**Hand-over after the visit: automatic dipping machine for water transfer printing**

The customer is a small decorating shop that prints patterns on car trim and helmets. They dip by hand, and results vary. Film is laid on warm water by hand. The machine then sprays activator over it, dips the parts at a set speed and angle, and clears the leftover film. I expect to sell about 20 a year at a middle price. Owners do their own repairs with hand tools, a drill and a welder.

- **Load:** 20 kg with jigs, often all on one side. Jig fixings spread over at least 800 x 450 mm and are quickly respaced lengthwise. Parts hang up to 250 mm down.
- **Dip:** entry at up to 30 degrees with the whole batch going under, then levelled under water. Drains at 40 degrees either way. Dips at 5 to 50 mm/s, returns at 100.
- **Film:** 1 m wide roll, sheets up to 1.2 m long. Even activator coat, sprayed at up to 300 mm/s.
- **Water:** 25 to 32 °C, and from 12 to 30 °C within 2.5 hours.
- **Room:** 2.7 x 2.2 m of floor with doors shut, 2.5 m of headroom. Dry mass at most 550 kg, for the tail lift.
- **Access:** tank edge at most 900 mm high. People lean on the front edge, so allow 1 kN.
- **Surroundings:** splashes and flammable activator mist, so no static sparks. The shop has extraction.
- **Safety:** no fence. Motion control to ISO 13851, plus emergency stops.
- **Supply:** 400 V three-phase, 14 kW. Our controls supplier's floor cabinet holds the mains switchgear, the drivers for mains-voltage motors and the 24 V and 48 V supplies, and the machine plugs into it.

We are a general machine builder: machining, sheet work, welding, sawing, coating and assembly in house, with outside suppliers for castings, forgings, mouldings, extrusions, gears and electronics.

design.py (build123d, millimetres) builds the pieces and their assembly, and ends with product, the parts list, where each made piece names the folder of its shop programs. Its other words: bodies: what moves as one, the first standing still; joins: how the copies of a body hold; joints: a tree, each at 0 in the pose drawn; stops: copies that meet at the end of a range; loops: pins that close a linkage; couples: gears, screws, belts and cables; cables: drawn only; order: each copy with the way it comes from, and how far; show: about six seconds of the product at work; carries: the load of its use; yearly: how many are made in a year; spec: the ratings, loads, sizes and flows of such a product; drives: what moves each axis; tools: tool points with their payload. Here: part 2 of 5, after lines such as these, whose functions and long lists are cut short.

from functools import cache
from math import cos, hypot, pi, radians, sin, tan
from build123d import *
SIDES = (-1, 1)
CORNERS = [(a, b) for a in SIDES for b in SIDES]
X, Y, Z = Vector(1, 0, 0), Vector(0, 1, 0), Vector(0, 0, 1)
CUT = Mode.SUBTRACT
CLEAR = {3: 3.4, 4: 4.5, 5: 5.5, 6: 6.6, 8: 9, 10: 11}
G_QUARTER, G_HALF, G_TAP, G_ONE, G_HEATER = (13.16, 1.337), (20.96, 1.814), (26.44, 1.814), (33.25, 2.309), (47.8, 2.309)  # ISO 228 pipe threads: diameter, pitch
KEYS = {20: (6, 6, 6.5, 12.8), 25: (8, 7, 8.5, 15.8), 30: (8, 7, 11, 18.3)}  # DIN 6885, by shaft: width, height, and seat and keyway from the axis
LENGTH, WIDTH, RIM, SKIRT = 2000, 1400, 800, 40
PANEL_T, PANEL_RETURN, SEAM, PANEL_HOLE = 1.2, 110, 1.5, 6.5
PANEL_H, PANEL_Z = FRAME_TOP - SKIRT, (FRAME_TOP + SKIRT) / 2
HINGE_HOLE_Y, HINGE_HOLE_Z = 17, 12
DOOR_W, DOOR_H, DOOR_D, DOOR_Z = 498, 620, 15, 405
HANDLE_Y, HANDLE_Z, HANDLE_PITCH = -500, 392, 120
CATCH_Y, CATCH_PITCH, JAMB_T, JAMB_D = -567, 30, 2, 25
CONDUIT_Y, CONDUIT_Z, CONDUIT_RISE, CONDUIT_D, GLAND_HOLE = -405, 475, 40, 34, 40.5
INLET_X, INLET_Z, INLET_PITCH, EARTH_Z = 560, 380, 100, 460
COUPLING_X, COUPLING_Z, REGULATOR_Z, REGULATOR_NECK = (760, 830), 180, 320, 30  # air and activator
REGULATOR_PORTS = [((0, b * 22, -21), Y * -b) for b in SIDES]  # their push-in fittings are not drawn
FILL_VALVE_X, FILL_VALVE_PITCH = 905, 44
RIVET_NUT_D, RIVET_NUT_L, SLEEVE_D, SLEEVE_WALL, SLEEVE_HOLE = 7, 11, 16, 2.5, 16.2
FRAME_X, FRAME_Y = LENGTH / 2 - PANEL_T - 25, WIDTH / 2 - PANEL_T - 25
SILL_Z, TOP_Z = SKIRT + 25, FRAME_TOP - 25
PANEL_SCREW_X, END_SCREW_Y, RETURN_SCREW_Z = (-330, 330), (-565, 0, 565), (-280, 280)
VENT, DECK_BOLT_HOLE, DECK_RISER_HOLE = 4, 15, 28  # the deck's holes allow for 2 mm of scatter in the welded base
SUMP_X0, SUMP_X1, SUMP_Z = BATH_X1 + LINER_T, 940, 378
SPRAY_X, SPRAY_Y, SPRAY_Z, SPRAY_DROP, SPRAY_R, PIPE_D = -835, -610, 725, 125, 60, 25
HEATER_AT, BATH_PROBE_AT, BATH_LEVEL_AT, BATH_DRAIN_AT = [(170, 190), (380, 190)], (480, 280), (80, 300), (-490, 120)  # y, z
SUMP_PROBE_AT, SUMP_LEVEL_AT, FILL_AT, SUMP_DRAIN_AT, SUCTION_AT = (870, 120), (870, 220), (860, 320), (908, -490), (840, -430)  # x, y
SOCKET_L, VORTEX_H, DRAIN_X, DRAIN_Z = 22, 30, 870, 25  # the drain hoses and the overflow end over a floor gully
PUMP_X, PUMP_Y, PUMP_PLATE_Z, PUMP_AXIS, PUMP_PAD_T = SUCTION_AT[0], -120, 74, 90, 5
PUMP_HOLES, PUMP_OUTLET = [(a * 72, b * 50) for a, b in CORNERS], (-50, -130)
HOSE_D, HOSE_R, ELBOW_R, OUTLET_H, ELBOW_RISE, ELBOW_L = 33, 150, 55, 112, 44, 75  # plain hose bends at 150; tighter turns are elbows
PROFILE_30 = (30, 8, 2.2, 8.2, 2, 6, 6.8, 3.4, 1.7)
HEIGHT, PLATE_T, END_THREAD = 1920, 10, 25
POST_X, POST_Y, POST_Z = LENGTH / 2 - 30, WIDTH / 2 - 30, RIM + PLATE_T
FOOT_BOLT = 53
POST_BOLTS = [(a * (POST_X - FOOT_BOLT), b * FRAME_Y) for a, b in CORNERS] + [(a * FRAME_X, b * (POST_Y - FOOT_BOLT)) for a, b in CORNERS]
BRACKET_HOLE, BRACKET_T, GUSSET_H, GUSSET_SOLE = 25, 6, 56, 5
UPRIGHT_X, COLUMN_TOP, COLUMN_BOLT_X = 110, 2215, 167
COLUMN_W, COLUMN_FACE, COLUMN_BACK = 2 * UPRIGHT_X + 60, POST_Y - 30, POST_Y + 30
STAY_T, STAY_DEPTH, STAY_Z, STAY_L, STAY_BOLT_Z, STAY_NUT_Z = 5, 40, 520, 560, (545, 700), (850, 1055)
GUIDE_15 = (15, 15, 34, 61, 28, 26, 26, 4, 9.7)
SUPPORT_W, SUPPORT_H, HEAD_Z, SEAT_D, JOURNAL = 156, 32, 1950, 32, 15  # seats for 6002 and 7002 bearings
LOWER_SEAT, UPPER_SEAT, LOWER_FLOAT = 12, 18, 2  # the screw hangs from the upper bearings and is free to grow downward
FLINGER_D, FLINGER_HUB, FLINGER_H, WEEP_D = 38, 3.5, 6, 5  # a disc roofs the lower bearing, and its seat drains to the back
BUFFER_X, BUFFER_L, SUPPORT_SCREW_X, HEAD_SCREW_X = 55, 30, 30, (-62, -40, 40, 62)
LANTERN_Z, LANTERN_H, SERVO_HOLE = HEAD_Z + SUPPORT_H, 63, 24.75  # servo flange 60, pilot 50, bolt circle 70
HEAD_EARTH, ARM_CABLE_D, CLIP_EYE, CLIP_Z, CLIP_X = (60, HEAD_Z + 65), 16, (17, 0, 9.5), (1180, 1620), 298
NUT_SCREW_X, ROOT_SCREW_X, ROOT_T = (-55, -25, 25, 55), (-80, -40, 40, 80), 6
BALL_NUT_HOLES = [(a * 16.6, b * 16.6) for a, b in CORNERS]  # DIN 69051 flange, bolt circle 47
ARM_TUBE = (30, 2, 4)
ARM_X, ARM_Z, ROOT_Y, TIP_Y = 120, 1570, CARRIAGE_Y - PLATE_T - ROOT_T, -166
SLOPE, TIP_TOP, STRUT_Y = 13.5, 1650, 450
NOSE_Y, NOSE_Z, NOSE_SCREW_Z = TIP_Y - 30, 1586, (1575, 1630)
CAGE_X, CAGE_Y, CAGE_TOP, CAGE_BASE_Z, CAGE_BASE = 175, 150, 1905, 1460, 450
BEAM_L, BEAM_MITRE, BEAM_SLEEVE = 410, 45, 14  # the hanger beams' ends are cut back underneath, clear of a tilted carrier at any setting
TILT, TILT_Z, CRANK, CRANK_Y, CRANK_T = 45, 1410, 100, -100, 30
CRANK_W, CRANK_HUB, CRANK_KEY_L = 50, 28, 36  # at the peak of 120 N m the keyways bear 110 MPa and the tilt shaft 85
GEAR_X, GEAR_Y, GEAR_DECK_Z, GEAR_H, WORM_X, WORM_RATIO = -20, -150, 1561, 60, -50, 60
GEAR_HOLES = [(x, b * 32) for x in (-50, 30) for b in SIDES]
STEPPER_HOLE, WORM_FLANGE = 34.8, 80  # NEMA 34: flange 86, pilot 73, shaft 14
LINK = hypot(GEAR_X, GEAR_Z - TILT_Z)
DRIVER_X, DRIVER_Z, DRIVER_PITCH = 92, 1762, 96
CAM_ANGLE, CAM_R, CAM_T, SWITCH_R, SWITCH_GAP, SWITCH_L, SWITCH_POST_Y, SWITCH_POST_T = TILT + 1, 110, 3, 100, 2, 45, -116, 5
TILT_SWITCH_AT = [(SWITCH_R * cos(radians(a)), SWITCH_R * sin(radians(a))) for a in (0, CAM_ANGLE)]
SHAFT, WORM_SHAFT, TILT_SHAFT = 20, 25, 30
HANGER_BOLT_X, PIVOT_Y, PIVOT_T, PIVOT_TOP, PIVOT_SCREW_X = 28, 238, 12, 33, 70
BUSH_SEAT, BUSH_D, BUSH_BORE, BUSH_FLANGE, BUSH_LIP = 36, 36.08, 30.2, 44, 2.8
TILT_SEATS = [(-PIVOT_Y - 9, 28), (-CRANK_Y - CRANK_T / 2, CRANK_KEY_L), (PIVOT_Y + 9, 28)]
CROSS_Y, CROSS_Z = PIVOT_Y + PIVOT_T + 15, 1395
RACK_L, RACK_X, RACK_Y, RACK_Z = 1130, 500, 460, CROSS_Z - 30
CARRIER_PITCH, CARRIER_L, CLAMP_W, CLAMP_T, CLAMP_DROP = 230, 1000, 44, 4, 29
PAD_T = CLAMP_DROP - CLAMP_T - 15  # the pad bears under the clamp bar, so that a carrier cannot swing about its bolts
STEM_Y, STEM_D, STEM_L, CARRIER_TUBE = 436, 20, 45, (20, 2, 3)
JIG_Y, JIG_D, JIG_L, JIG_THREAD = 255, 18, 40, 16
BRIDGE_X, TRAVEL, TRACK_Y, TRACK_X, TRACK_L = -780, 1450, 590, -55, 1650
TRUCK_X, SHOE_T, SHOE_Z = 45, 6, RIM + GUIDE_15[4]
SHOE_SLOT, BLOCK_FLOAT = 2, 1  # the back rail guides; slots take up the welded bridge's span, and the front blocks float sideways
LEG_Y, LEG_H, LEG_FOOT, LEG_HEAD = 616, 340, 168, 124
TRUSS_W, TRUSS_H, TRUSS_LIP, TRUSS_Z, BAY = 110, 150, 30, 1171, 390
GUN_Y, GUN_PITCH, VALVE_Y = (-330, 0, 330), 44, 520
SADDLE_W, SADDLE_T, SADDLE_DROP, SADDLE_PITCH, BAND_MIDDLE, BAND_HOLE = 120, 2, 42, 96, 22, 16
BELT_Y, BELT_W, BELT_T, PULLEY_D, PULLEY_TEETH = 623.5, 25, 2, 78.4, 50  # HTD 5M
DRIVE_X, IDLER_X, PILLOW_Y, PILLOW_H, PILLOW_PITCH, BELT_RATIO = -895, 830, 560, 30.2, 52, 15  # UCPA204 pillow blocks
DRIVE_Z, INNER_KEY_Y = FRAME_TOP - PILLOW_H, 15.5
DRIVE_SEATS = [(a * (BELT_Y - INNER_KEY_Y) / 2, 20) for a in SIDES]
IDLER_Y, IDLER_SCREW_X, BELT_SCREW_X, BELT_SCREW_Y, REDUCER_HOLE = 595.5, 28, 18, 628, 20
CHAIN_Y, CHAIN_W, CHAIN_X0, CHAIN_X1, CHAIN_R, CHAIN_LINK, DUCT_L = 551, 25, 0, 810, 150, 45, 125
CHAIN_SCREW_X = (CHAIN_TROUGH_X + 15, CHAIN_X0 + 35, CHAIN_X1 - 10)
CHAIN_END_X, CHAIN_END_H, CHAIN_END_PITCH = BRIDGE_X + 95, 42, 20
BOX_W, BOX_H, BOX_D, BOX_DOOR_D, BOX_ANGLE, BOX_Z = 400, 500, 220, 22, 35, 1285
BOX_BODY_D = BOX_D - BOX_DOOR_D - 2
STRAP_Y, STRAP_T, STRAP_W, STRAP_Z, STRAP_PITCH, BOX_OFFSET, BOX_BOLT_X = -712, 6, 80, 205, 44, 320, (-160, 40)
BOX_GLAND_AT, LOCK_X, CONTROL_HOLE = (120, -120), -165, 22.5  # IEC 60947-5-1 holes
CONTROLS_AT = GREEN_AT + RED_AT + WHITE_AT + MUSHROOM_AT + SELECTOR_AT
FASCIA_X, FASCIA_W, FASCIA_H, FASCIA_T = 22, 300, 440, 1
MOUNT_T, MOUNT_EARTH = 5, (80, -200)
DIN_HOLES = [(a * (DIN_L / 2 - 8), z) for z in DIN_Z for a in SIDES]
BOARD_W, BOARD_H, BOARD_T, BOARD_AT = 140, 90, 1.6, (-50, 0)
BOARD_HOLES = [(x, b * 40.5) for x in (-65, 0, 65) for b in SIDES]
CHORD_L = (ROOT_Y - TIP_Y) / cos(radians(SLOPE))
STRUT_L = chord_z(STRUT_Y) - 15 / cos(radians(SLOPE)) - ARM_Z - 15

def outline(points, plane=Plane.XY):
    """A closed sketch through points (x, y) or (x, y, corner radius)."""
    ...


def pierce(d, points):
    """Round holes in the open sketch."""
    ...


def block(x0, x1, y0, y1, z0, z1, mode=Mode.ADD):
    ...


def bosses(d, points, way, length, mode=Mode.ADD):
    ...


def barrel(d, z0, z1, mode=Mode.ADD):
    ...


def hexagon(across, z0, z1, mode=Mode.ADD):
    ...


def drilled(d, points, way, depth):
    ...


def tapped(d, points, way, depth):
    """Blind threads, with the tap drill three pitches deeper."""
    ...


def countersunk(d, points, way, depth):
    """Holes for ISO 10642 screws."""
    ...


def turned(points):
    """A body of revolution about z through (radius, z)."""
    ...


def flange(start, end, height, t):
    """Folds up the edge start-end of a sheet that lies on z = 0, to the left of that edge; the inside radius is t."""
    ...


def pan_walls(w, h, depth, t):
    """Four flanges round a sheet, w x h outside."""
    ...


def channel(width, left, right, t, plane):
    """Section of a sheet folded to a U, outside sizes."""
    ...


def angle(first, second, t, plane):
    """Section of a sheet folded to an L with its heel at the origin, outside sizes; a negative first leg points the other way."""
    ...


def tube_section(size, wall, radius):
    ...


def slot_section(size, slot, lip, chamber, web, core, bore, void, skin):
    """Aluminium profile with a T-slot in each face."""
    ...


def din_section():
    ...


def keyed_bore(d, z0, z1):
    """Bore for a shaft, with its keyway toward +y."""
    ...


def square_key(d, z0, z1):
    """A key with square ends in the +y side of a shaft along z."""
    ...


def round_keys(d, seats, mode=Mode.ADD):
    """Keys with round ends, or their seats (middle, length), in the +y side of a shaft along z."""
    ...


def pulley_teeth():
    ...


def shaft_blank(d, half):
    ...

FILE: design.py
def make_root_plate():
    with BuildPart() as piece:
        with BuildSketch():
            RectangleRounded(2 * ARM_X + 44, 46, 4)
            pierce(CLEAR[6], [(x, 0) for x in ROOT_SCREW_X])
            pierce(8, [(a * ARM_X, 0) for a in SIDES])  # vents the chords
        extrude(amount=ROOT_T)
    return piece.part


def make_lower_chord():
    with BuildPart() as piece:
        extrude(tube_section(*ARM_TUBE), (ROOT_Y - TIP_Y) / 2, both=True)
    return piece.part


def make_upper_chord():
    with BuildPart() as piece:
        half = CHORD_L / 2
        extrude(tube_section(*ARM_TUBE), half + 10, both=True)
        for a in SIDES:
            split(bisect_by=Plane((a * half, 0, 0), z_dir=(-a, 0, a * tan(radians(SLOPE)))))
    return piece.part


def make_arm_strut():
    with BuildPart() as piece:
        extrude(tube_section(*ARM_TUBE), STRUT_L + 10)
        split(bisect_by=Plane((STRUT_L, 0, 0), z_dir=(-1, 0, tan(radians(SLOPE)))))
        drilled(VENT, [(20, 0, 15)], -Z, 3)
    return piece.part


def make_tip_strut():
    with BuildPart() as piece:
        extrude(tube_section(*ARM_TUBE), TIP_TOP - ARM_Z + 15)
        drilled(RIVET_NUT_D, [(z - ARM_Z + 15, 0, 15) for z in NOSE_SCREW_Z], -Z, 3)
    return piece.part


def make_cage_post():
    with BuildPart() as piece:
        extrude(tube_section(*ARM_TUBE), (CAGE_TOP - CAGE_BASE_Z - 15) / 2, both=True)
    return piece.part


def make_cage_bar():
    with BuildPart() as piece:
        extrude(tube_section(*ARM_TUBE), CAGE_X - 15, both=True)
        drilled(VENT, [(0, 0, -15)], Z, 3)
    return piece.part


def make_cage_tie():
    with BuildPart() as piece:
        extrude(tube_section(*ARM_TUBE), CAGE_Y - 15, both=True)
        drilled(VENT, [(0, 0, -15)], Z, 3)
    return piece.part


def make_cage_sill():
    with BuildPart() as piece:
        extrude(tube_section(*ARM_TUBE), CAGE_BASE / 2 - 30, both=True)
        drilled(VENT, [(0, 0, -15)], Z, 3)
    return piece.part


def make_hanger_beam():
    with BuildPart() as piece:
        extrude(tube_section(*ARM_TUBE), CAGE_BASE / 2, both=True)
        for a in SIDES:
            split(bisect_by=Plane((a * BEAM_L / 2, 0, 0), z_dir=(-a, 0, tan(radians(BEAM_MITRE)))))
        drilled(BEAM_SLEEVE + 0.2, [(a * HANGER_BOLT_X, -15, 0) for a in SIDES], Y, 30)
    return piece.part


def make_beam_sleeve():
    with BuildPart() as piece:
        with BuildSketch(Plane.YZ):
            Circle(BEAM_SLEEVE / 2)
            Circle(BEAM_SLEEVE / 2 - SLEEVE_WALL, mode=CUT)
        extrude(amount=15, both=True)
    return piece.part


def make_gear_plate():
    with BuildPart() as piece:
        with BuildSketch():
            Rectangle(2 * ARM_X - 30, 88)
            pierce(CLEAR[8], [(GEAR_X + x, y) for x, y in GEAR_HOLES])
        extrude(amount=-6)
    return piece.part


def make_switch_post():
    with BuildPart() as piece:
        with BuildSketch():
            add(outline([(66, -GEAR_H), (115, -GEAR_H), (115, 14, 10), (82, 86, 5), (57, 86, 5), (57, 66), (66, 57)]))
            pierce(12.5, TILT_SWITCH_AT)
        extrude(amount=SWITCH_POST_T, dir=Z)
    return piece.part


def make_driver_plate():
    with BuildPart() as piece:
        with BuildSketch():
            with Locations((0, 37)):
                RectangleRounded(66, 192, 3)
            pierce(5, [(0, b * DRIVER_PITCH / 2) for b in SIDES])
            pierce(26, [(0, 0)])
        extrude(amount=-6)
    return piece.part


def make_nose_cover():
    with BuildPart() as piece:
        with BuildSketch():
            RectangleRounded(2 * ARM_X + 40, 128, 4)
            pierce(CLEAR[5], [(a * ARM_X, z - NOSE_Z) for a in SIDES for z in NOSE_SCREW_Z])
        extrude(amount=2)
    return piece.part


# Tilt linkage

def crank_arm(bore):
    block(-CRANK_HUB, CRANK + 15, CRANK_HUB - CRANK_W, CRANK_HUB, 0, CRANK_T)
    keyed_bore(bore, 0, CRANK_T)
    tapped(10, [(CRANK, 0, 0)], Z, 19)
    drilled(6, [(0, CRANK_HUB, CRANK_T / 2)], -Y, CRANK_HUB - KEYS[bore][3])


def make_crank():
    with BuildPart() as piece:
        crank_arm(WORM_SHAFT)
    return piece.part


def make_rack_crank():
    with BuildPart() as piece:
        crank_arm(TILT_SHAFT)
    return piece.part


def make_switch_cam():
    with BuildPart() as piece:
        with BuildSketch():
            with BuildLine():
                rim = CenterArc((0, 0), CAM_R, -CAM_ANGLE, 2 * CAM_ANGLE)
                Polyline(rim @ 1, (0, 0), rim @ 0)
            make_face()
            Circle(22)
        extrude(amount=CAM_T, dir=Z)
        keyed_bore(WORM_SHAFT, 0, CAM_T)
    return piece.part


def make_tilt_link():
    with BuildPart() as piece:
        with BuildSketch():
            SlotCenterToCenter(LINK, 26)
            pierce(14, [(a * LINK / 2, 0) for a in SIDES])
        extrude(amount=PLATE_T)
    return piece.part


def make_tilt_shaft():
    with BuildPart() as piece:
        shaft_blank(TILT_SHAFT, PIVOT_Y + PIVOT_T)
        round_keys(TILT_SHAFT, TILT_SEATS, CUT)
    return piece.part


def make_hanger():
    with BuildPart() as piece:
        top = CAGE_BASE_Z - TILT_Z
        with BuildSketch():
            add(outline([(-24, -29, 20), (24, -29, 20), (45, top - 15, 10), (45, top + 15, 3), (-45, top + 15, 3), (-45, top - 15, 10)]))
            pierce(BUSH_SEAT, [(0, 0)])
        extrude(amount=PLATE_T, dir=Z)
        countersunk(8, [(a * HANGER_BOLT_X, top, PLATE_T) for a in SIDES], -Z, PLATE_T)
    return piece.part


def make_tilt_bush():
    with BuildPart() as piece:
        r, rim = BUSH_D / 2, BUSH_FLANGE / 2
        turned([(0, -PLATE_T), (r - 0.5, -PLATE_T), (r, 0.5 - PLATE_T), (r, 0), (rim, 0), (rim, BUSH_LIP), (0, BUSH_LIP)])
        barrel(BUSH_BORE, -PLATE_T, BUSH_LIP, CUT)
    return piece.part


def make_pivot_plate():
    with BuildPart() as piece:
        end, drop = PIVOT_SCREW_X + 16, CROSS_Z - TILT_Z
        with BuildSketch():
            add(outline([(-end, drop - 15, 5), (end, drop - 15, 5), (end, drop + 15, 5), (0, PIVOT_TOP, 40), (-end, drop + 15, 5)]))
        extrude(amount=PIVOT_T, dir=Z)
        keyed_bore(TILT_SHAFT, 0, PIVOT_T)
        drilled(6, [(0, 0, PIVOT_T / 2)], Y, PIVOT_TOP)
        countersunk(6, [(a * PIVOT_SCREW_X, drop, 0) for a in SIDES], Z, PIVOT_T)
    return piece.part


# Rack

def make_cross_bar():
    with BuildPart() as piece:
        extrude(slot_section(*PROFILE_30), RACK_X + 15, both=True)
        drilled(CLEAR[6], [(a * RACK_X, 0, 15) for a in SIDES], -Z, 30)
    return piece.part


def make_side_bar():
    with BuildPart() as piece:
        extrude(slot_section(*PROFILE_30), RACK_Y - 15, both=True)
        for a in SIDES:
            drilled(8, [(a * (RACK_Y - 15), 0, 0)], X * -a, END_THREAD)
    return piece.part


def make_clamp_bar():
    with BuildPart() as piece:
        extrude(slot_section(*PROFILE_30), RACK_L / 2, both=True)
        drilled(8.4, [(a * RACK_X, -15, 0) for a in SIDES], Y, 30)
    return piece.part


def make_clamp():
    with BuildPart() as piece:
        t, foot = CLAMP_T, -CLAMP_DROP
        extrude(outline([(0, 14), (-t, 14), (-t, foot, 5 + t), (50, foot), (50, foot + t), (0, foot + t, 5)], Plane.YZ), CLAMP_W / 2, both=True)
        block(-4, 4, -t, 0, -4, 4, CUT)
        drilled(CLEAR[6], [(0, RACK_Y + 15 - STEM_Y, foot)], Z, t)
    return piece.part


def make_clamp_pad():
    with BuildPart() as piece:
        block(-CLAMP_W / 2, CLAMP_W / 2, -10, 30, 0, PAD_T)
        barrel(CLEAR[6], 0, PAD_T, CUT)
    return piece.part


def make_stem():
    with BuildPart() as piece:
        turned([(0, 0), (STEM_D / 2, 0), (STEM_D / 2, STEM_L - 0.5), (STEM_D / 2 - 0.5, STEM_L), (0, STEM_L)])
        barrel(CLEAR[6], 0, STEM_L, CUT)
    return piece.part


def make_jig_nut():
    with BuildPart() as piece:
        turned([(3, 0), (JIG_D / 2, 0), (JIG_D / 2, JIG_L - 2), (JIG_D / 2 - 2, JIG_L), (CLEAR[6] / 2, JIG_L), (CLEAR[6] / 2, JIG_THREAD), (3, JIG_THREAD - 0.2)])
    return piece.part


def make_carrier_bar():
    with BuildPart() as piece:
        extrude(tube_section(*CARRIER_TUBE), CARRIER_L / 2, both=True)
        drilled(CLEAR[6], [(a * x, 0, 10) for a in SIDES for x in (STEM_Y, JIG_Y)], -Z, 20)
    return piece.part


# Spray bridge

def make_bridge_shoe():
    with BuildPart() as piece:
        with BuildSketch():
            with Locations((0, 13.5)):
                RectangleRounded(LEG_FOOT + 14, 69, 4)
            with Locations(*[(s * TRUCK_X + a * GUIDE_15[6] / 2, b * GUIDE_15[5] / 2) for s in SIDES for a, b in CORNERS]):
                SlotCenterToCenter(SHOE_SLOT, CLEAR[4], rotation=90, mode=CUT)
            with Locations(*[(a * BELT_SCREW_X, BELT_SCREW_Y - TRACK_Y) for a in SIDES]):
                SlotCenterToCenter(SHOE_SLOT, CLEAR[5], rotation=90, mode=CUT)
        extrude(amount=SHOE_T)
    return piece.part


def make_switch_flag():
    with BuildPart() as piece:
        Box(30, 16, 25)
    return piece.part


def make_chain_anchor():
    with BuildPart() as piece:
        root = BRIDGE_X + TRUSS_W / 2 - CHAIN_END_X
        with BuildSketch():
            add(outline([(root, -20), (20, -20, 3), (20, 20, 3), (root, 20)]))
            pierce(CLEAR[5], [(a * CHAIN_END_PITCH / 2, 0) for a in SIDES])
        extrude(amount=4, dir=-Z)
    return piece.part


def make_bridge_leg():
    with BuildPart() as piece:
        foot, head = LEG_FOOT / 2 - 4, LEG_HEAD / 2 - 4
        extrude(outline([(-foot + 3, 0), (foot - 3, 0), (foot, 0.5), (head, LEG_H), (-head, LEG_H), (-foot, 0.5)]), 2, dir=Z)
        flange((foot, 0.5), (head, LEG_H), 28, 2)
        flange((-head, LEG_H), (-foot, 0.5), 28, 2)
    return piece.part


def make_bridge_truss():
    with BuildPart() as piece:
        extrude(channel(TRUSS_W, TRUSS_LIP, TRUSS_H, 2, Plane.YZ), LEG_Y - 2, both=True)
        upper, lower, end = 52, TRUSS_H - 15, LEG_Y - 34
        with BuildSketch(Plane.XZ.offset(-TRUSS_W / 2)):
            with Locations(*[(k * BAY, 0) for k in (-1, 0, 1)]):
                add(outline([(-112, upper, 3), (112, upper, 3), (0, lower - 6, 10)]))
            with Locations(*[(a * BAY / 2, 0) for a in SIDES]):
                add(outline([(-52, upper, 5), (52, upper, 5), (173, lower, 3), (-173, lower, 3)]))
            add(outline([(BAY + 143, TRUSS_LIP, 5), (end, TRUSS_LIP, 5), (end, lower, 5), (BAY + 22, lower, 3)]))  # the cable chain passes here
            add(outline([(-end, upper, 5), (-BAY - 143, upper, 5), (-BAY - 22, lower, 3), (-end, lower, 5)]))
        extrude(amount=2, dir=-Y, mode=CUT)
        with BuildSketch():
            with Locations(*[(x, 0) for x in GUN_Y]):
                SlotCenterToCenter(GUN_PITCH, 26)
        extrude(amount=2, mode=CUT)
        drilled(CLEAR[5], [(VALVE_Y + a * GUN_PITCH / 2, 0, 0) for a in SIDES], Z, 2)
        drilled(CLEAR[5], [(x + a * SADDLE_PITCH / 2, TRUSS_W / 2, BAND_MIDDLE) for x in GUN_Y for a in SIDES], -Y, 2)
        drilled(BAND_HOLE, [(x / 2, TRUSS_W / 2, BAND_MIDDLE) for x in GUN_Y if x], -Y, 2)
    return piece.part


def make_gun_saddle():
    with BuildPart() as piece:
        middle = TRUSS_W / 2 + SADDLE_T
        extrude(angle(middle + 24, SADDLE_DROP, SADDLE_T, Plane.YZ), SADDLE_W / 2, both=True)
        drilled(24, [(0, middle, 0)], Z, SADDLE_T)
        drilled(CLEAR[5], [(a * GUN_PITCH / 2, middle, 0) for a in SIDES], Z, SADDLE_T)
        drilled(CLEAR[5], [(a * SADDLE_PITCH / 2, 0, BAND_MIDDLE + SADDLE_T) for a in SIDES], Y, SADDLE_T)
    return piece.part


# Control box

def make_box_strap():
    with BuildPart() as piece:
        way = Vector(cos(radians(BOX_ANGLE)), -sin(radians(BOX_ANGLE)))
        back, tip = Z.cross(way), way * (BOX_OFFSET + BOX_BOLT_X[1] + 25)
        heel, far = STRAP_T * tan(radians(90 - BOX_ANGLE) / 2), tip + back * STRAP_T
        top = 30 - POST_Y - STRAP_Y
        extrude(outline([(0, top), (0, 0, 9 + STRAP_T), (tip.X, tip.Y), (far.X, far.Y), (STRAP_T, heel, 9), (STRAP_T, top)]), STRAP_W / 2, both=True)
        drilled(CLEAR[8], [(0, -POST_Y - STRAP_Y, b * STRAP_PITCH / 2) for b in SIDES], X, STRAP_T)
        drilled(CLEAR[8], [way * (BOX_OFFSET + x) for x in BOX_BOLT_X], back, STRAP_T)
    return piece.part


def make_box_body():
    with BuildPart() as piece:
        extrude(channel(BOX_W, BOX_BODY_D, BOX_BODY_D, PANEL_T, Plane.XY.rotated((0, 0, 180))), BOX_H / 2, both=True)
        drilled(CLEAR[8], [(x, 0, b * STRAP_Z) for x in BOX_BOLT_X for b in SIDES], -Y, PANEL_T)
    return piece.part


def make_box_top():
    with BuildPart() as piece:
        w = BOX_W / 2 - PANEL_T
        extrude(outline([(-w, -BOX_BODY_D), (w, -BOX_BODY_D), (w, -PANEL_T, PANEL_T), (-w, -PANEL_T, PANEL_T)]), PANEL_T, dir=Z)
    return piece.part


def make_box_floor():
    with BuildPart() as piece:
        add(make_box_top())
        drilled(GLAND_HOLE, [(*BOX_GLAND_AT, 0)], Z, PANEL_T)
    return piece.part


def make_lock_keeper():
    with BuildPart() as piece:
        with BuildSketch():
            Rectangle(16, 50)
        extrude(amount=4)
    return piece.part


def make_box_door():
    with BuildPart() as piece:
        with BuildSketch():
            Rectangle(BOX_W - 4 * PANEL_T, BOX_H - 4 * PANEL_T)
            pierce(CONTROL_HOLE, [(x, -z) for x, z in CONTROLS_AT + [(LOCK_X, 0)]])
        extrude(amount=PANEL_T)
        pan_walls(BOX_W, BOX_H, BOX_DOOR_D, PANEL_T)
    return piece.part


def make_fascia():
    with BuildPart() as piece:
        with BuildSketch():
            with Locations((FASCIA_X, 0)):
                RectangleRounded(FASCIA_W, FASCIA_H, 8)
            pierce(CONTROL_HOLE, CONTROLS_AT)
        extrude(amount=FASCIA_T)
    return piece.part


def make_mounting_plate():
    with BuildPart() as piece:
        with BuildSketch():
            RectangleRounded(BOX_W - 44, BOX_H - 56, 5)
            pierce(CLEAR[8], [(x, b * STRAP_Z) for x in BOX_BOLT_X for b in SIDES])
            pierce(4, DIN_HOLES)
            pierce(5, [MOUNT_EARTH])
            pierce(3, [(BOARD_AT[0] + x, BOARD_AT[1] + y) for x, y in BOARD_HOLES])
        extrude(amount=-MOUNT_T)
    return piece.part


def make_output_board():
    with BuildPart() as piece:
        with BuildSketch():
            Rectangle(BOARD_W, BOARD_H)
            pierce(3.2, BOARD_HOLES)
        extrude(amount=BOARD_T)
    return piece.part


# Standard parts

@cache
def make_screw(standard, d, length):
    with BuildPart() as piece:
        if standard == "ISO4762":
            head, high, key = {3: 5.5, 4: 7, 5: 8.5, 6: 10, 8: 13, 10: 16}[d], d, {3: 2.5, 4: 3, 5: 4, 6: 5, 8: 6, 10: 8}[d]
            shape = [(d / 2, 0), (head / 2, 0), (head / 2, high - 0.4), (head / 2 - 0.4, high)]
        elif standard == "ISO7380":
            head, high, key = {4: 7.6, 5: 9.5, 6: 10.5, 8: 14, 10: 17.5}[d], 0.55 * d, {4: 2.5, 5: 3, 6: 4, 8: 5, 10: 6}[d]
            shape = [(d / 2, 0), (head / 2, 0), (0.45 * head, 0.45 * high), (0.65 * key, high)]
        elif standard == "ISO10642":
            high, key = 0, {5: 3, 6: 4, 8: 5, 10: 6}[d]
            shape = [(d / 2, -0.62 * d), (1.12 * d, 0)]
        else:
            high, key, shape = 0, d / 2, [(d / 2, 0)]
        turned([(0, -length), (d / 2, -length), *shape, (0, high)])
        hexagon(key, high - 0.45 * d, high, CUT)
    return piece.part


@cache
def make_nut(d, locking=False):
    with BuildPart() as piece:
        across, high = {5: (8, 4.7), 6: (10, 5.2), 8: (13, 6.8), 10: (16, 8.4), 20: (30, 16)}[d]
        hexagon(across, 0, high)
        if locking:
            turned([(0, high), (0.47 * across, high), (0.4 * across, high + 0.3 * d), (0, high + 0.3 * d)])
        barrel(d, 0, high + d, CUT)
    return piece.part


@cache
def make_slot_nut(slot, d):
    with BuildPart() as piece:
        lip, wide, deep, foot = (4, 9.5, 9, 9) if slot == 10 else (2.2, 7.5, 7, 5)
        half = [(slot / 2 - 0.2, -0.6), (slot / 2 - 0.2, -lip), (wide, -lip), (wide, -lip - 2.3), (foot, -deep)]
        extrude(outline(half + [(-y, z) for y, z in half[::-1]], Plane.YZ), 10, both=True)
        barrel(d, -deep, 0, CUT)
    return piece.part


def make_slot_bolt():
    with BuildPart() as piece:
        half = [(7.5, -2.2), (7.5, -4.5), (5, -7)]
        extrude(outline(half + [(-y, z) for y, z in half[::-1]], Plane.YZ), 7, both=True)
        block(-3.9, 3.9, -3.9, 3.9, -3, 3)
        barrel(6, 3, 17)
    return piece.part


@cache
def make_ring_nut(d):
    with BuildPart() as piece:
        hexagon(d + 6, 0, 5)
        barrel(d, 0, 5, CUT)
    return piece.part


def make_weld_stud():
    with BuildPart() as piece:
        barrel(12, 0, 1)
        barrel(6, 1, 10)
    return piece.part


@cache
def make_key(d, length):
    with BuildPart() as piece:
        round_keys(d, [(0, length)])
    return piece.part


def make_end_key():
    with BuildPart() as piece:
        square_key(TILT_SHAFT, 0, PIVOT_T)
    return piece.part


def make_levelling_foot():
    with BuildPart() as piece:
        turned([(0, 0), (25, 0), (25, 8), (10, 15), (10, 70), (0, 70)])
        hexagon(24, 13, 21)
    return piece.part


def make_corner_bracket():
    with BuildPart() as piece:
        extrude(outline([(0, 0), (43, 0), (43, BRACKET_T), (BRACKET_T, 43), (0, 43)], Plane.XZ), 20, both=True)
        block(BRACKET_T, 44, -16, 16, BRACKET_T, 44, CUT)
        drilled(CLEAR[8], [(BRACKET_HOLE, 0, 0)], Z, BRACKET_T)
        drilled(CLEAR[8], [(0, 0, BRACKET_HOLE)], X, BRACKET_T)
    return piece.part


def make_foot_gusset():
    with BuildPart() as piece:
        extrude(outline([(0, 0), (40, 0), (40, GUSSET_SOLE), (BRACKET_T, GUSSET_H), (0, GUSSET_H)], Plane.XZ), 20, both=True)
        block(BRACKET_T, 41, -16, 16, GUSSET_SOLE, GUSSET_H, CUT)
        with BuildSketch():
            with Locations((FOOT_BOLT - 30, 0)):
                SlotCenterToCenter(2 * (FRAME_X - POST_X), CLEAR[10], rotation=90)
        extrude(amount=GUSSET_SOLE, mode=CUT)
        drilled(CLEAR[8], [(0, 0, GUSSET_H - 16)], X, BRACKET_T)
    return piece.part


def make_bow_handle():
    with BuildPart() as piece:
        half = HANDLE_PITCH / 2
        extrude(outline([(-half - 8, 0), (-half + 8, 0), (-half + 8, 28, 12), (half - 8, 28, 12), (half - 8, 0), (half + 8, 0), (half + 8, 42, 26), (-half - 8, 42, 26)], Plane.XZ), 10, both=True)
        drilled(6, [(a * half, 0, 0) for a in SIDES], Z, 12)
    return piece.part


def make_frame_leaf():
    with BuildPart() as piece:
        block(-8, 0, 8, 26, -24, 24)
        for b in SIDES:
            bosses(14, [(0, 0, b * 12)], Z * b, 12)
            block(-7, 0, 0, 9, b * 12, b * 24)
        barrel(6, -13, 13)
        drilled(5, [(-8, HINGE_HOLE_Y, b * HINGE_HOLE_Z) for b in SIDES], X, 8)
    return piece.part


def make_door_leaf():
    with BuildPart() as piece:
        block(-8, 0, -26, -8, -24, 24)
        barrel(14, -11.9, 11.9)
        block(-7, 0, -9, 0, -11.9, 11.9)
        barrel(6.1, -12, 12, CUT)
        drilled(5, [(-8, -HINGE_HOLE_Y, b * HINGE_HOLE_Z) for b in SIDES], X, 8)
    return piece.part


def make_door_catch():
    with BuildPart() as piece:
        poles = PANEL_T + JAMB_T - DOOR_D
        extrude(outline([(-10, 0), (10, 0), (10, poles), (55, poles), (55, -24), (-10, -24)], Plane.XZ), 24, both=True)
        drilled(5, [(0, b * CATCH_PITCH / 2, 0) for b in SIDES], -Z, 9)
    return piece.part


def make_edge_trim():
    with BuildPart() as piece:
        block(-150, 150, -0.8, PANEL_T + 0.8, -8, 2)
        block(-150, 150, 0, PANEL_T, -8, 0, CUT)
    return piece.part


def make_star_knob():
    with BuildPart() as piece:
        turned([(0, 16), (3, 16), (3, 0), (9, 0), (9, 12), (20, 16), (20, 24), (16, 27), (0, 27)])
        with BuildSketch(Plane.XY.offset(12)):
            with PolarLocations(22, 7):
                Circle(6)
        extrude(amount=16, mode=CUT)
    return piece.part


# Guides and drives, with their catalogue sizes

@cache
def make_guide_rail(guide, length, stations):
    with BuildPart() as piece:
        w, h, d, seat = guide[0] / 2, guide[1], guide[7], guide[8]
        half = [(w, 0), (w, h - 10), (w - 2, h - 8), (w - 2, h - 6), (w, h - 4), (w, h)]
        extrude(outline(half + [(-y, z) for y, z in half[::-1]], Plane.YZ), length / 2, both=True)
        drilled(CLEAR[d], [(x, 0, 0) for x in stations], Z, h)
        drilled(2 * d - 0.5, [(x, 0, seat) for x in stations], Z, h)
    return piece.part


@cache
def make_slider(guide, width, length, height, play, side_play=0):
    with BuildPart() as piece:
        w, h = guide[0] / 2 + play + side_play, guide[1]
        half = [(width / 2, height), (width / 2, 4.5), (w, 4.5), (w, h - 10), (w - 2, h - 8), (w - 2, h - 6), (w, h - 4), (w, h + play)]
        extrude(outline(half + [(-y, z) for y, z in half[::-1]], Plane.YZ), length / 2, both=True)
    return piece.part


@cache
def make_guide_block(guide, side_play=0):
    with BuildPart() as piece:
        add(make_slider(guide, *guide[2:5], 0.03, side_play))
        drilled(guide[7], [(a * guide[6] / 2, b * guide[5] / 2, guide[4]) for a, b in CORNERS], -Z, 8)
    return piece.part


def make_ball_screw():
    with BuildPart() as piece:
        top = LANTERN_Z - UPPER_SEAT - (POST_Z + SUPPORT_H - LOWER_SEAT)
        seat = (JOURNAL + 0.01) / 2  # k5
        turned([(0, -1), (seat, -1), (seat, 9 + FLINGER_H), (10, 9 + FLINGER_H), (10, top), (JOURNAL / 2, top), (JOURNAL / 2, top + 29), (6, top + 29), (6, top + 49), (0, top + 49)])
    return piece.part


def make_ball_nut():
    with BuildPart() as piece:
        turned([(10.03, -10), (29, -10), (29, 0), (17.99, 0), (17.99, 40), (10.03, 40)])
        drilled(CLEAR[6], [(x, y, 0) for x, y in BALL_NUT_HOLES], -Z, 10)
    return piece.part


@cache
def make_ring(bore, outside, width):
    with BuildPart() as piece:
        barrel(outside, 0, width)
        barrel(bore, 0, width, CUT)
    return piece.part


def make_shaft_coupling():
    with BuildPart() as piece:
        turned([(6, 0), (15, 0), (15, 38), (7, 38), (7, 19), (6, 19)])
        block(-2.5, 2.5, 0, 9.3, 19, 38, CUT)
    return piece.part


@cache
def make_servo(length):
    with BuildPart() as piece:
        with BuildSketch():
            RectangleRounded(60, 60, 3)
        extrude(amount=length)
        for a, b in CORNERS:
            block(a * 19, a * 31, b * 19, b * 31, 8, length, CUT)
        barrel(49.98, -3, 0)
        block(30, 42, -12, 12, 45, 75)  # power and encoder sockets
        drilled(CLEAR[5], [(a * SERVO_HOLE, b * SERVO_HOLE, 0) for a, b in CORNERS], Z, 8)
        barrel(14.06, -3, 10, CUT)
        barrel(30.06, 9.97, 60.03, CUT)
    return piece.part


def make_rotor():
    with BuildPart() as piece:
        turned([(0, -30), (7, -30), (7, 10), (15, 10), (15, 60), (0, 60)])
        block(-2.5, 2.5, 4, 9, -28, -8)  # key
    return piece.part


def make_tilt_motor():
    with BuildPart() as piece:
        with BuildSketch():
            RectangleRounded(86, 86, 5)
        extrude(amount=166)
        for a, b in CORNERS:
            block(a * 28, a * 44, b * 28, b * 44, 10, 166, CUT)
        barrel(72.98, -2, 0)
        block(43, 55, -12, 12, 75, 105)  # power and encoder sockets
        drilled(CLEAR[6], [(a * STEPPER_HOLE, b * STEPPER_HOLE, 0) for a, b in CORNERS], Z, 10)
        barrel(14.06, -2, 10, CUT)
        barrel(30.06, 9.97, 60.03, CUT)
    return piece.part


def make_worm_case():
    with BuildPart() as piece:
        with BuildSketch(Plane.XZ):
            with Locations((-12, 0)):
                RectangleRounded(144, 2 * GEAR_H, 8)
        extrude(amount=42.5, both=True)
        bosses(64, [(WORM_X, 0, 0)], Z, WORM_FLANGE)
        block(WORM_X - 43, WORM_X + 43, -43, 43, WORM_FLANGE - 12, WORM_FLANGE)
        drilled(73, [(WORM_X, 0, WORM_FLANGE)], -Z, 3)
        drilled(24.06, [(WORM_X, 0, WORM_FLANGE)], -Z, 110)
        drilled(32.06, [(WORM_X, 0, WORM_FLANGE - 11.97)], -Z, 8.06)
        drilled(40.06, [(0, -43, 0)], Y, 86)
        drilled(76.06, [(0, -12.03, 0)], Y, 24.06)
        drilled(6, [(WORM_X + a * STEPPER_HOLE, b * STEPPER_HOLE, WORM_FLANGE) for a, b in CORNERS], -Z, 12)
        drilled(8, [(x, y, -GEAR_H) for x, y in GEAR_HOLES], Z, 16)
    return piece.part


def make_worm_wheel():
    with BuildPart() as piece:
        shoulder, r = GEAR_Y - CRANK_Y + CAM_T, WORM_SHAFT / 2 - 0.01
        end = shoulder - CAM_T - CRANK_T
        turned([(0, 43), (20, 43), (20, 12), (37.9, 12), (37.9, -12), (20, -12), (20, shoulder), (r, shoulder), (r, end - 1), (0, end - 1)])
        square_key(WORM_SHAFT, end, shoulder)
    return piece.part


@cache
def make_input_sleeve(length):
    with BuildPart() as piece:
        barrel(24, -length, -5)
        barrel(32, -20, -12)
        barrel(14, -31, -5, CUT)
        block(-2.5, 2.5, 0, 9.3, -31, -5, CUT)
    return piece.part


def make_link_pin():
    with BuildPart() as piece:
        turned([(0, -16), (5, -16), (5, 0), (5.99, 0), (5.99, 12), (9, 12), (9, 21), (0, 21)])
        hexagon(6, 16, 21, CUT)
    return piece.part


def make_link_bush():
    with BuildPart() as piece:
        turned([(6.02, -1.8), (10, -1.8), (10, 0), (7.025, 0), (7.025, PLATE_T), (6.02, PLATE_T)])
    return piece.part


def make_lift_buffer():
    with BuildPart() as piece:
        turned([(0, -10), (3, -10), (3, 0), (15, 0), (15, BUFFER_L - 5), (11, BUFFER_L), (0, BUFFER_L)])
    return piece.part


def make_proximity_switch():
    with BuildPart() as piece:
        block(-20, 20, -10, 10, 0, 8)
        countersunk(5, [(0, 0, 8)], -Z, 8)
    return piece.part


def make_tilt_switch():
    with BuildPart() as piece:
        barrel(12, -SWITCH_L, 0)
    return piece.part


def make_pillow_block():
    with BuildPart() as piece:
        extrude(outline([(-38, PILLOW_H), (-38, 15), (-30, -32, 22), (30, -32, 22), (38, 15), (38, PILLOW_H)]), 19, both=True)
        barrel(30.06, -19, 19, CUT)
        barrel(38.06, -7.03, 7.03, CUT)
        drilled(10, [(a * PILLOW_PITCH / 2, PILLOW_H, 0) for a in SIDES], -Y, 13)
    return piece.part


def make_pillow_ring():
    with BuildPart() as piece:
        turned([(10, -12), (15, -12), (15, -7), (19, -7), (19, 7), (15, 7), (15, 29), (10, 29)])
        drilled(6, [(0, 0, 24)], -Y, 16)
    return piece.part


def make_bevel_case():
    with BuildPart() as piece:
        block(-30, 30, -100, PILLOW_H, -30, 30)
        barrel(32.06, -30, 30, CUT)
        barrel(46.06, -10.03, 10.03, CUT)
        drilled(50, [(0, -100, 0)], Y, 4)
        drilled(24.06, [(0, -100, 0)], Y, 82)
        drilled(32.06, [(0, -88.03, 0)], Y, 8.06)
        drilled(5, [(a * SERVO_HOLE, -100, b * SERVO_HOLE) for a, b in CORNERS], Y, 12)
        drilled(5, [(a * REDUCER_HOLE, PILLOW_H, b * REDUCER_HOLE) for a, b in CORNERS], -Y, 12)
    return piece.part


def make_bevel_output():
    with BuildPart() as piece:
        turned([(0, -32), (16, -32), (16, -10), (23, -10), (23, 10), (16, 10), (16, 32), (0, 32)])
        keyed_bore(SHAFT, -32, 32)
    return piece.part


def make_half_shaft():
    with BuildPart() as piece:
        shaft_blank(SHAFT, DRIVE_SEATS[1][0] + 14.5)
        round_keys(SHAFT, DRIVE_SEATS, CUT)
    return piece.part


def make_idler_pulley():
    with BuildPart() as piece:
        r, w = PULLEY_D / 2, BELT_W / 2 + 0.5
        turned([(7.53, -w - 1.5), (42, -w - 1.5), (42, -w), (r, -w), (r, w), (42, w), (42, w + 1.5), (12.03, w + 1.5), (12.03, 8), (7.53, 8)])
        pulley_teeth()
    return piece.part


def make_drive_pulley():
    with BuildPart() as piece:
        r, w = PULLEY_D / 2, BELT_W / 2 + 0.5
        turned([(0, -27), (20, -27), (20, -w - 1.5), (42, -w - 1.5), (42, -w), (r, -w), (r, w), (42, w), (42, w + 1.5), (0, w + 1.5)])
        pulley_teeth()
        keyed_bore(SHAFT, -27, 15)
        drilled(6, [(0, 0, -21)], -Y, 21)
    return piece.part


def make_idler_axle():
    with BuildPart() as piece:
        turned([(0, -35), (6, -35), (6, -15.5), (11, -15.5), (11, -14.55), (7.5, -14.55), (7.5, 8.05), (12, 8.05), (12, 14), (0, 14)])
        hexagon(8, 9, 14, CUT)
    return piece.part


def make_idler_block():
    with BuildPart() as piece:
        block(-IDLER_SCREW_X - 10, IDLER_SCREW_X + 10, -12.5, 12.5, -45, 0)
        tapped(6, [(a * IDLER_SCREW_X, 0, 0) for a in SIDES], -Z, 14)
        drilled(12, [(0, -12.5, -PILLOW_H)], Y, 25)
    return piece.part


def make_belt():
    with BuildPart() as piece:
        with BuildSketch():
            SlotCenterToCenter(IDLER_X - DRIVE_X, PULLEY_D + 2 * BELT_T)
            SlotCenterToCenter(IDLER_X - DRIVE_X, PULLEY_D, mode=CUT)
        extrude(amount=BELT_W / 2, both=True)
    return piece.part


def make_belt_clamp():
    with BuildPart() as piece:
        run = DRIVE_Z + PULLEY_D / 2 - SHOE_Z
        block(-30, 30, -15, 14.5, run - 5, 0)
        block(-30, 30, -13, 13, run - 0.03, run + BELT_T + 0.03, CUT)
        drilled(5, [(a * BELT_SCREW_X, BELT_SCREW_Y - BELT_Y, 0) for a in SIDES], -Z, 12)
    return piece.part


def make_cable_chain():
    with BuildPart() as piece:
        length, w = CHAIN_X1 - CHAIN_X0, CHAIN_W / 2
        block(0, length, -w, w, 0, 35)
        block(0, length, 3 - w, w - 3, 3, 32, CUT)
        with Locations(*[(x, 0, 35) for x in range(35, length, CHAIN_LINK)]):
            Box(16, CHAIN_W - 6, 8, mode=CUT)
            Box(2, CHAIN_W, 24, mode=CUT)
        drilled(CLEAR[5], [(x - CHAIN_X0, 0, 0) for x in CHAIN_SCREW_X[1:]], Z, 3)
    return piece.part


def make_chain_end():
    with BuildPart() as piece:
        w = CHAIN_W / 2
        block(-20, 20, -w, w, 0, CHAIN_END_H)
        block(-20, 20, 3 - w, w - 3, 10, CHAIN_END_H - 3, CUT)
        drilled(5, [(a * CHAIN_END_PITCH / 2, 0, 0) for a in SIDES], Z, 10)
    return piece.part


def make_spray_gun():
    with BuildPart() as piece:
        block(-30, 30, -20, 20, 0, 42)
        turned([(0, -30), (4, -30), (11, -20), (11, 42), (16, 42), (16, 62), (8, 64), (8, 76), (0, 76)])
        bosses(10, [(-30, 12 * k, 28) for k in (-1, 0, 1)], -X, 14)  # atomising air, trigger air and activator
        drilled(5, [(a * GUN_PITCH / 2, 0, 0) for a in SIDES], Z, 12)
    return piece.part


def make_spray_valve():
    with BuildPart() as piece:
        block(-35, 35, -20, 20, 0, 30)
        for x in (-32, -12):
            block(x, x + 17, -16, 16, 30, 62)  # coils
        bosses(24, [(21, 0, 30)], Z, 40)  # regulator of the atomising air
        drilled(5, [(a * GUN_PITCH / 2, 0, 0) for a in SIDES], Z, 12)
    return piece.part

# Water fittings

def make_pump():
    with BuildPart() as piece:
        block(-85, 85, -65, 65, 0, 6)
        drilled(CLEAR[6], [(x, y, 0) for x, y in PUMP_HOLES], Z, 6)
        block(-35, 35, -60, 60, 6, 45)
        bosses(125, [(0, -95, PUMP_AXIS)], Y, 240)
        bosses(160, [(0, -160, PUMP_AXIS)], Y, 65)
        block(-40, 40, -20, 70, PUMP_AXIS + 45, PUMP_AXIS + 95)
        bosses(PIPE_D, [(0, -160, PUMP_AXIS)], -Y, 40)
        bosses(G_ONE[0], [(*PUMP_OUTLET, PUMP_AXIS)], Z, OUTLET_H)
        drilled(140, [(0, -150, PUMP_AXIS)], Y, 40)
        drilled(PIPE_D - 4, [(0, -140, PUMP_AXIS)], -Y, 60)
        drilled(PIPE_D - 4, [(*PUMP_OUTLET, PUMP_AXIS)], Z, OUTLET_H)
    return piece.part


def make_pump_elbow():
    with BuildPart() as piece:
        with BuildLine() as path:
            FilletPolyline((0, 0, 0), (0, 0, ELBOW_RISE), (0, -ELBOW_L, ELBOW_RISE), radius=30)
        with BuildSketch():
            Circle(PIPE_D / 2)
            Circle(PIPE_D / 2 - 2, mode=CUT)
        sweep(path=path.line)
        hexagon(41, -14, 4)
        barrel(G_ONE[0], -14, 0, CUT)
        barrel(PIPE_D - 4, 0, 4, CUT)
    return piece.part


@cache
def make_hose(points, radius):
    with BuildPart() as piece:
        with BuildLine() as path:
            FilletPolyline(*[Vector(p) - Vector(points[0]) for p in points], radius=radius)
        with BuildSketch():
            Circle(HOSE_D / 2)
            Circle(PIPE_D / 2, mode=CUT)
        sweep(path=path.line)
    return piece.part


def make_hose_clip():
    with BuildPart() as piece:
        barrel(HOSE_D + 1.6, -5, 5)
        block(HOSE_D / 2, HOSE_D / 2 + 8, -10, 10, -5, 5)
        barrel(HOSE_D, -5, 5, CUT)
    return piece.part


def make_heater():
    with BuildPart() as piece:
        barrel(G_HEATER[0], -18, 0)
        hexagon(60, 0, 14)
        barrel(76, 14, 76)
        bosses(8.5, [(14 * cos(k * pi / 3), 14 * sin(k * pi / 3), -18) for k in range(6)], -Z, 580)
        barrel(38, -600, -592)
    return piece.part


@cache
def make_probe(d, reach):
    with BuildPart() as piece:
        barrel(G_HALF[0], -14, 0)
        barrel(d, -reach, -14)
        hexagon(27, 0, 10)
        barrel(20, 10, 35)
    return piece.part


def make_fill_valve():
    with BuildPart() as piece:
        turned([(0, -70), (6, -70), (6, -55), (15, -55), (15, 0), (G_TAP[0] / 2, 0), (G_TAP[0] / 2, 20), (9, 20), (9, 5), (0, 5)])
        block(-16, 16, -30, 30, -8, 0)
        block(-15, 15, 0, 48, -48, -18)  # coil
        drilled(5, [(0, b * FILL_VALVE_PITCH / 2, 0) for b in SIDES], -Z, 8)
    return piece.part


def make_fill_elbow():
    with BuildPart() as piece:
        barrel(G_HALF[0], -14, 0)
        hexagon(24, 0, 8)
        block(-10, 26, -10, 10, 8, 34)
        barrel(10, -14, 30, CUT)
        drilled(12, [(26, 0, 22)], -X, 23)
    return piece.part


def make_drain_valve():
    with BuildPart() as piece:
        barrel(G_ONE[0], -14, 0)
        hexagon(41, 0, 70)
        barrel(48, 15, 55)
        bosses(18, [(0, 0, 35)], X, 32)
        barrel(PIPE_D, 70, 100)
        barrel(25, -14, 66, CUT)
        barrel(PIPE_D - 4, 66, 100, CUT)
        with Locations((0, 0, 35)):
            Sphere(20.05, mode=CUT)
        drilled(10.1, [(0, 0, 35)], X, 32)
    return piece.part


def make_drain_ball():
    with BuildPart() as piece:
        with Locations(Plane((0, 0, 35), z_dir=Y)):
            Sphere(20)
        bosses(10, [(15, 0, 35)], X, 22)
        block(33, 37, -9, 85, 26, 44)
        drilled(25, [(0, -21, 35)], Y, 42)
    return piece.part


# Electrical parts

@cache
def make_lugged_case(w, pitch, depth, d):
    with BuildPart() as piece:
        block(-w / 2, w / 2, 8 - pitch / 2, pitch / 2 - 8, 0, depth)
        block(-w / 2, w / 2, -pitch / 2 - 7, pitch / 2 + 7, 0, 3)
        drilled(CLEAR[d], [(0, b * pitch / 2, 0) for b in SIDES], Z, 3)
    return piece.part


@cache
def make_din_rail(length):
    with BuildPart() as piece:
        extrude(din_section(), length / 2, both=True)
        drilled(CLEAR[4], [(a * (length / 2 - 8), 0, 0) for a in SIDES], Z, 1)
    return piece.part


@cache
def make_module(w, h, depth):
    with BuildPart() as piece:
        extrude(outline([(-h / 2, 4), (h / 2, 4), (h / 2, depth - 18), (23, depth - 18), (23, depth), (-23, depth), (-23, depth - 18), (-h / 2, depth - 18)], Plane.YZ), w / 2, both=True)
        block(-w, w, -17.6, 17.6, 6.45, 7.5, CUT)
        block(-w, w, -16.9, 16.9, 4, 7, CUT)
    return piece.part


@cache
def make_control(head):
    with BuildPart() as piece:
        turned([(0, -42), (10.5, -42), (10.5, -14), (11, -14), (11, 0), (15, 0), *head])
    return piece.part


def make_selector():
    with BuildPart() as piece:
        add(make_control(((15, 8), (0, 8))))
        block(-3.5, 3.5, -14, 14, 8, 24)
    return piece.part


def make_gland():
    with BuildPart() as piece:
        turned([(0, -12), (20, -12), (20, 0), (22, 0), (22, 24), (19, 32), (0, 32)])
        hexagon(46, 0, 7)
        barrel(CONDUIT_D, -12, 32, CUT)
    return piece.part


@cache
def make_grommet(d, length):
    with BuildPart() as piece:
        r = d / 2
        turned([(r - 1.2, -length), (r, -length), (r, 0), (r + 3.5, 0), (r + 2, 3), (r - 1.2, 3)])
    return piece.part


def make_conduit_plug():
    with BuildPart() as piece:
        turned([(0, -12), (20, -12), (20, 0), (24, 0), (24, 5), (22, 5), (22, 38), (15, 48), (0, 48)])
        bosses(40, [(0, 0, 27)], X, 55)
    return piece.part


def make_cable_clip():
    with BuildPart() as piece:
        eye = Vector(CLIP_EYE) - Y * 6
        block(-8, eye.X, -6, 6, 0, 1)
        block(8, eye.X, -6, 6, 0, 3)
        bosses(ARM_CABLE_D + 2.4, [eye], Y, 12)
        drilled(ARM_CABLE_D, [eye], Y, 12)
        barrel(CLEAR[6], 0, 1, CUT)
    return piece.part


@cache
def make_ring_terminal(d):
    with BuildPart() as piece:
        barrel(d + 5, 0, 1)
        block(0, 12, -3, 3, 0, 1)
        block(9, 20, -3, 3, 0, 6)
        barrel(d + 0.4, 0, 1, CUT)
    return piece.part


def make_door_seal():
    with BuildPart() as piece:
        w, h = BOX_W / 2, BOX_H / 2
        block(-w, w, -h, h, 0, 3)  # the door's edge squeezes this bead from 3 to 2
        block(PANEL_T - w, w - PANEL_T, PANEL_T - h, h - PANEL_T, -8, 0)
        block(4 - w, w - 4, 4 - h, h - 4, -8, 3, CUT)
        block(-w, 0, -26, 26, -8, 0, CUT)
    return piece.part


def make_supply_connector():
    with BuildPart() as piece:
        block(-60, 60, -32, 32, 0, 9)
        block(-42, 42, -26, 26, 9, 34)
        block(-37, 37, -21, 21, 14, 34, CUT)
        barrel(44, -16, 0)
        drilled(5, [(a * INLET_PITCH / 2, 0, 0) for a in SIDES], Z, 9)
    return piece.part


@cache
def make_panel_socket(length):
    with BuildPart() as piece:
        turned([(0, -14), (11, -14), (11, 0), (14, 0), (14, 4), (11.5, 4), (11.5, length), (9.5, length), (9.5, 8), (0, 8)])
        block(-1, 1, 8, 10, 8, length)  # key
    return piece.part


@cache
def make_regulator(depth):
    with BuildPart() as piece:
        block(-22, 22, -22, 22, -depth, 0)
        barrel(REGULATOR_NECK, 0, 12)
        barrel(27, 12, 38)  # knob with its gauge
        for port, way in REGULATOR_PORTS:
            drilled(G_QUARTER[0], [port], way, 10)
    return piece.part


def make_bulkhead_coupling():
    with BuildPart() as piece:
        turned([(4, -25), (6, -25), (6, -14), (11, -14), (11, 0), (14, 0), (14, 8), (11, 8), (11, 30), (4, 30)])
    return piece.part


def make_box_hinge_pin():
    with BuildPart() as piece:
        barrel(10, -30, 0)
        block(-5.5, 0, 1.5, 7, -30, 0)
        turned([(0, 0), (3, 0), (3, 30.2), (2, 30.2), (2, 30.95), (3, 30.95), (3, 33), (0, 33)])
    return piece.part


def make_box_hinge_cap():
    with BuildPart() as piece:
        barrel(10, 0.05, 30)
        block(-5.5, 0, -7, -1.5, 0.05, 30)
        barrel(6.1, 0, 30, CUT)
    return piece.part


def make_hinge_clip():
    with BuildPart() as piece:
        add(make_ring(4, 9, 0.7))
        block(0, 5, -1.6, 1.6, 0, 0.7, CUT)
    return piece.part


def make_lock_body():
    with BuildPart() as piece:
        turned([(6.03, -27), (11, -27), (11, 0), (14, 0), (13, 5), (8.03, 5), (8.03, -2), (6.03, -2)])
    return piece.part


def make_lock_spindle():
    with BuildPart() as piece:
        turned([(0, -28), (8, -28), (8, -27.05), (6, -27.05), (6, -1.95), (8, -1.95), (8, 5), (0, 5)])
        block(-4, 4, -4, 4, -31, -28)
        block(-6, 6, -1, 1, 1, 5, CUT)
        barrel(5, -31, -22, CUT)
    return piece.part


def make_lock_cam():
    with BuildPart() as piece:
        ramped = [(-9, -31), (9, -31), (9, -29.8), (3, -28.05), (-3, -28.05), (-9, -29.8)]  # the ramps draw the door onto its seal
        extrude(outline(ramped, Plane.YZ), 30, dir=-X)
        block(-10, 10, -9, 9, -31, -28.05)
        block(-4.02, 4.02, -4.02, 4.02, -31, -28, CUT)
    return piece.part


def make_board_spacer():
    with BuildPart() as piece:
        hexagon(5.5, 0, 10)
        barrel(3, -5, 0)
        barrel(3, 3, 10, CUT)
    return piece.part


# Where the copies stand

def at(x, y, z, up=Z, along=None):
    """A place whose z points along up and whose x points along along."""
    return Location(Plane((x, y, z), x_dir=along, z_dir=up))


def beneath(places, depth):
    return [p * Pos(0, 0, -depth) for p in places]


def behind(places, depth):
    """The far face of what a screw or bush passes through, looking the other way."""
    return [p * Pos(0, 0, -depth) * Rot(180, 0, 0) for p in places]


def on_box(points, y):
    return [BOX * at(x, y, z, -Y, X) for x, z in points]


def on_weir(points, out=0):
    return [at(SUMP_X0 + out, y, z, X, Z) for y, z in points]


def under_sump(points, out=0):
    return [at(x, y, SUMP_Z - out, -Z, X) for x, y in points]


def facing(x, y, z, side):
    """A place that looks to the front (-1) or back (1), with its y upward."""
    return at(x, y, z, Y * side, X * -side)


def block_holes(places, guide, lift):
    return [p * Pos(a * guide[6] / 2, b * guide[5] / 2, guide[4] + lift) for p in places for a, b in CORNERS]


BOX = Pos(LENGTH / 2, STRAP_Y, BOX_Z) * Rot(0, 0, -BOX_ANGLE) * Pos(BOX_OFFSET, 0, 0)
PUMP_Z = PUMP_PLATE_Z + PUMP_PAD_T
OUTLET_X, OUTLET_Y, OUTLET_Z = PUMP_X + PUMP_OUTLET[0], PUMP_Y + PUMP_OUTLET[1], PUMP_Z + PUMP_AXIS + OUTLET_H
HOSE_Z = OUTLET_Z + ELBOW_RISE
SUCTION_WAY = ((*SUCTION_AT, SUMP_Z - 20), (*SUCTION_AT, PUMP_Z + PUMP_AXIS), (PUMP_X, PUMP_Y - 170, PUMP_Z + PUMP_AXIS))
DELIVERY_WAY = ((SPRAY_X, SPRAY_Y, SPRAY_Z - SPRAY_DROP + 30), (SPRAY_X, SPRAY_Y, HOSE_Z), (OUTLET_X, SPRAY_Y, HOSE_Z), (OUTLET_X, OUTLET_Y - ELBOW_L + 30, HOSE_Z))
DRAINS = on_weir([BATH_DRAIN_AT], SOCKET_L) + under_sump([SUMP_DRAIN_AT], SOCKET_L)
DRAIN_WAY = ((DRAIN_X, BATH_DRAIN_AT[0], DRAIN_Z), (DRAIN_X, *BATH_DRAIN_AT), (SUMP_X0 + SOCKET_L + 72, *BATH_DRAIN_AT))
FRAME_BOLTS = POST_BOLTS + [(a * COLUMN_BOLT_X, FRAME_Y) for a in SIDES]
STAY_BOLTS = [at(a * UPRIGHT_X, COLUMN_BACK + STAY_T, z, Y) for a in SIDES for z in STAY_BOLT_Z]
STAY_SEATS = [at(a * UPRIGHT_X, COLUMN_BACK, z, Y, Z) for z in STAY_NUT_Z for a in SIDES]
PANEL_SCREWS = ([at(x, b * WIDTH / 2, z, Y * b) for b in SIDES for x in PANEL_SCREW_X for z in (SILL_Z, TOP_Z)]
                + [at(a * LENGTH / 2, b * FRAME_Y, PANEL_Z + z, X * a) for a, b in CORNERS for z in RETURN_SCREW_Z]
                + [at(a * LENGTH / 2, y, z, X * a) for a in SIDES for y in END_SCREW_Y for z in (SILL_Z, TOP_Z)])
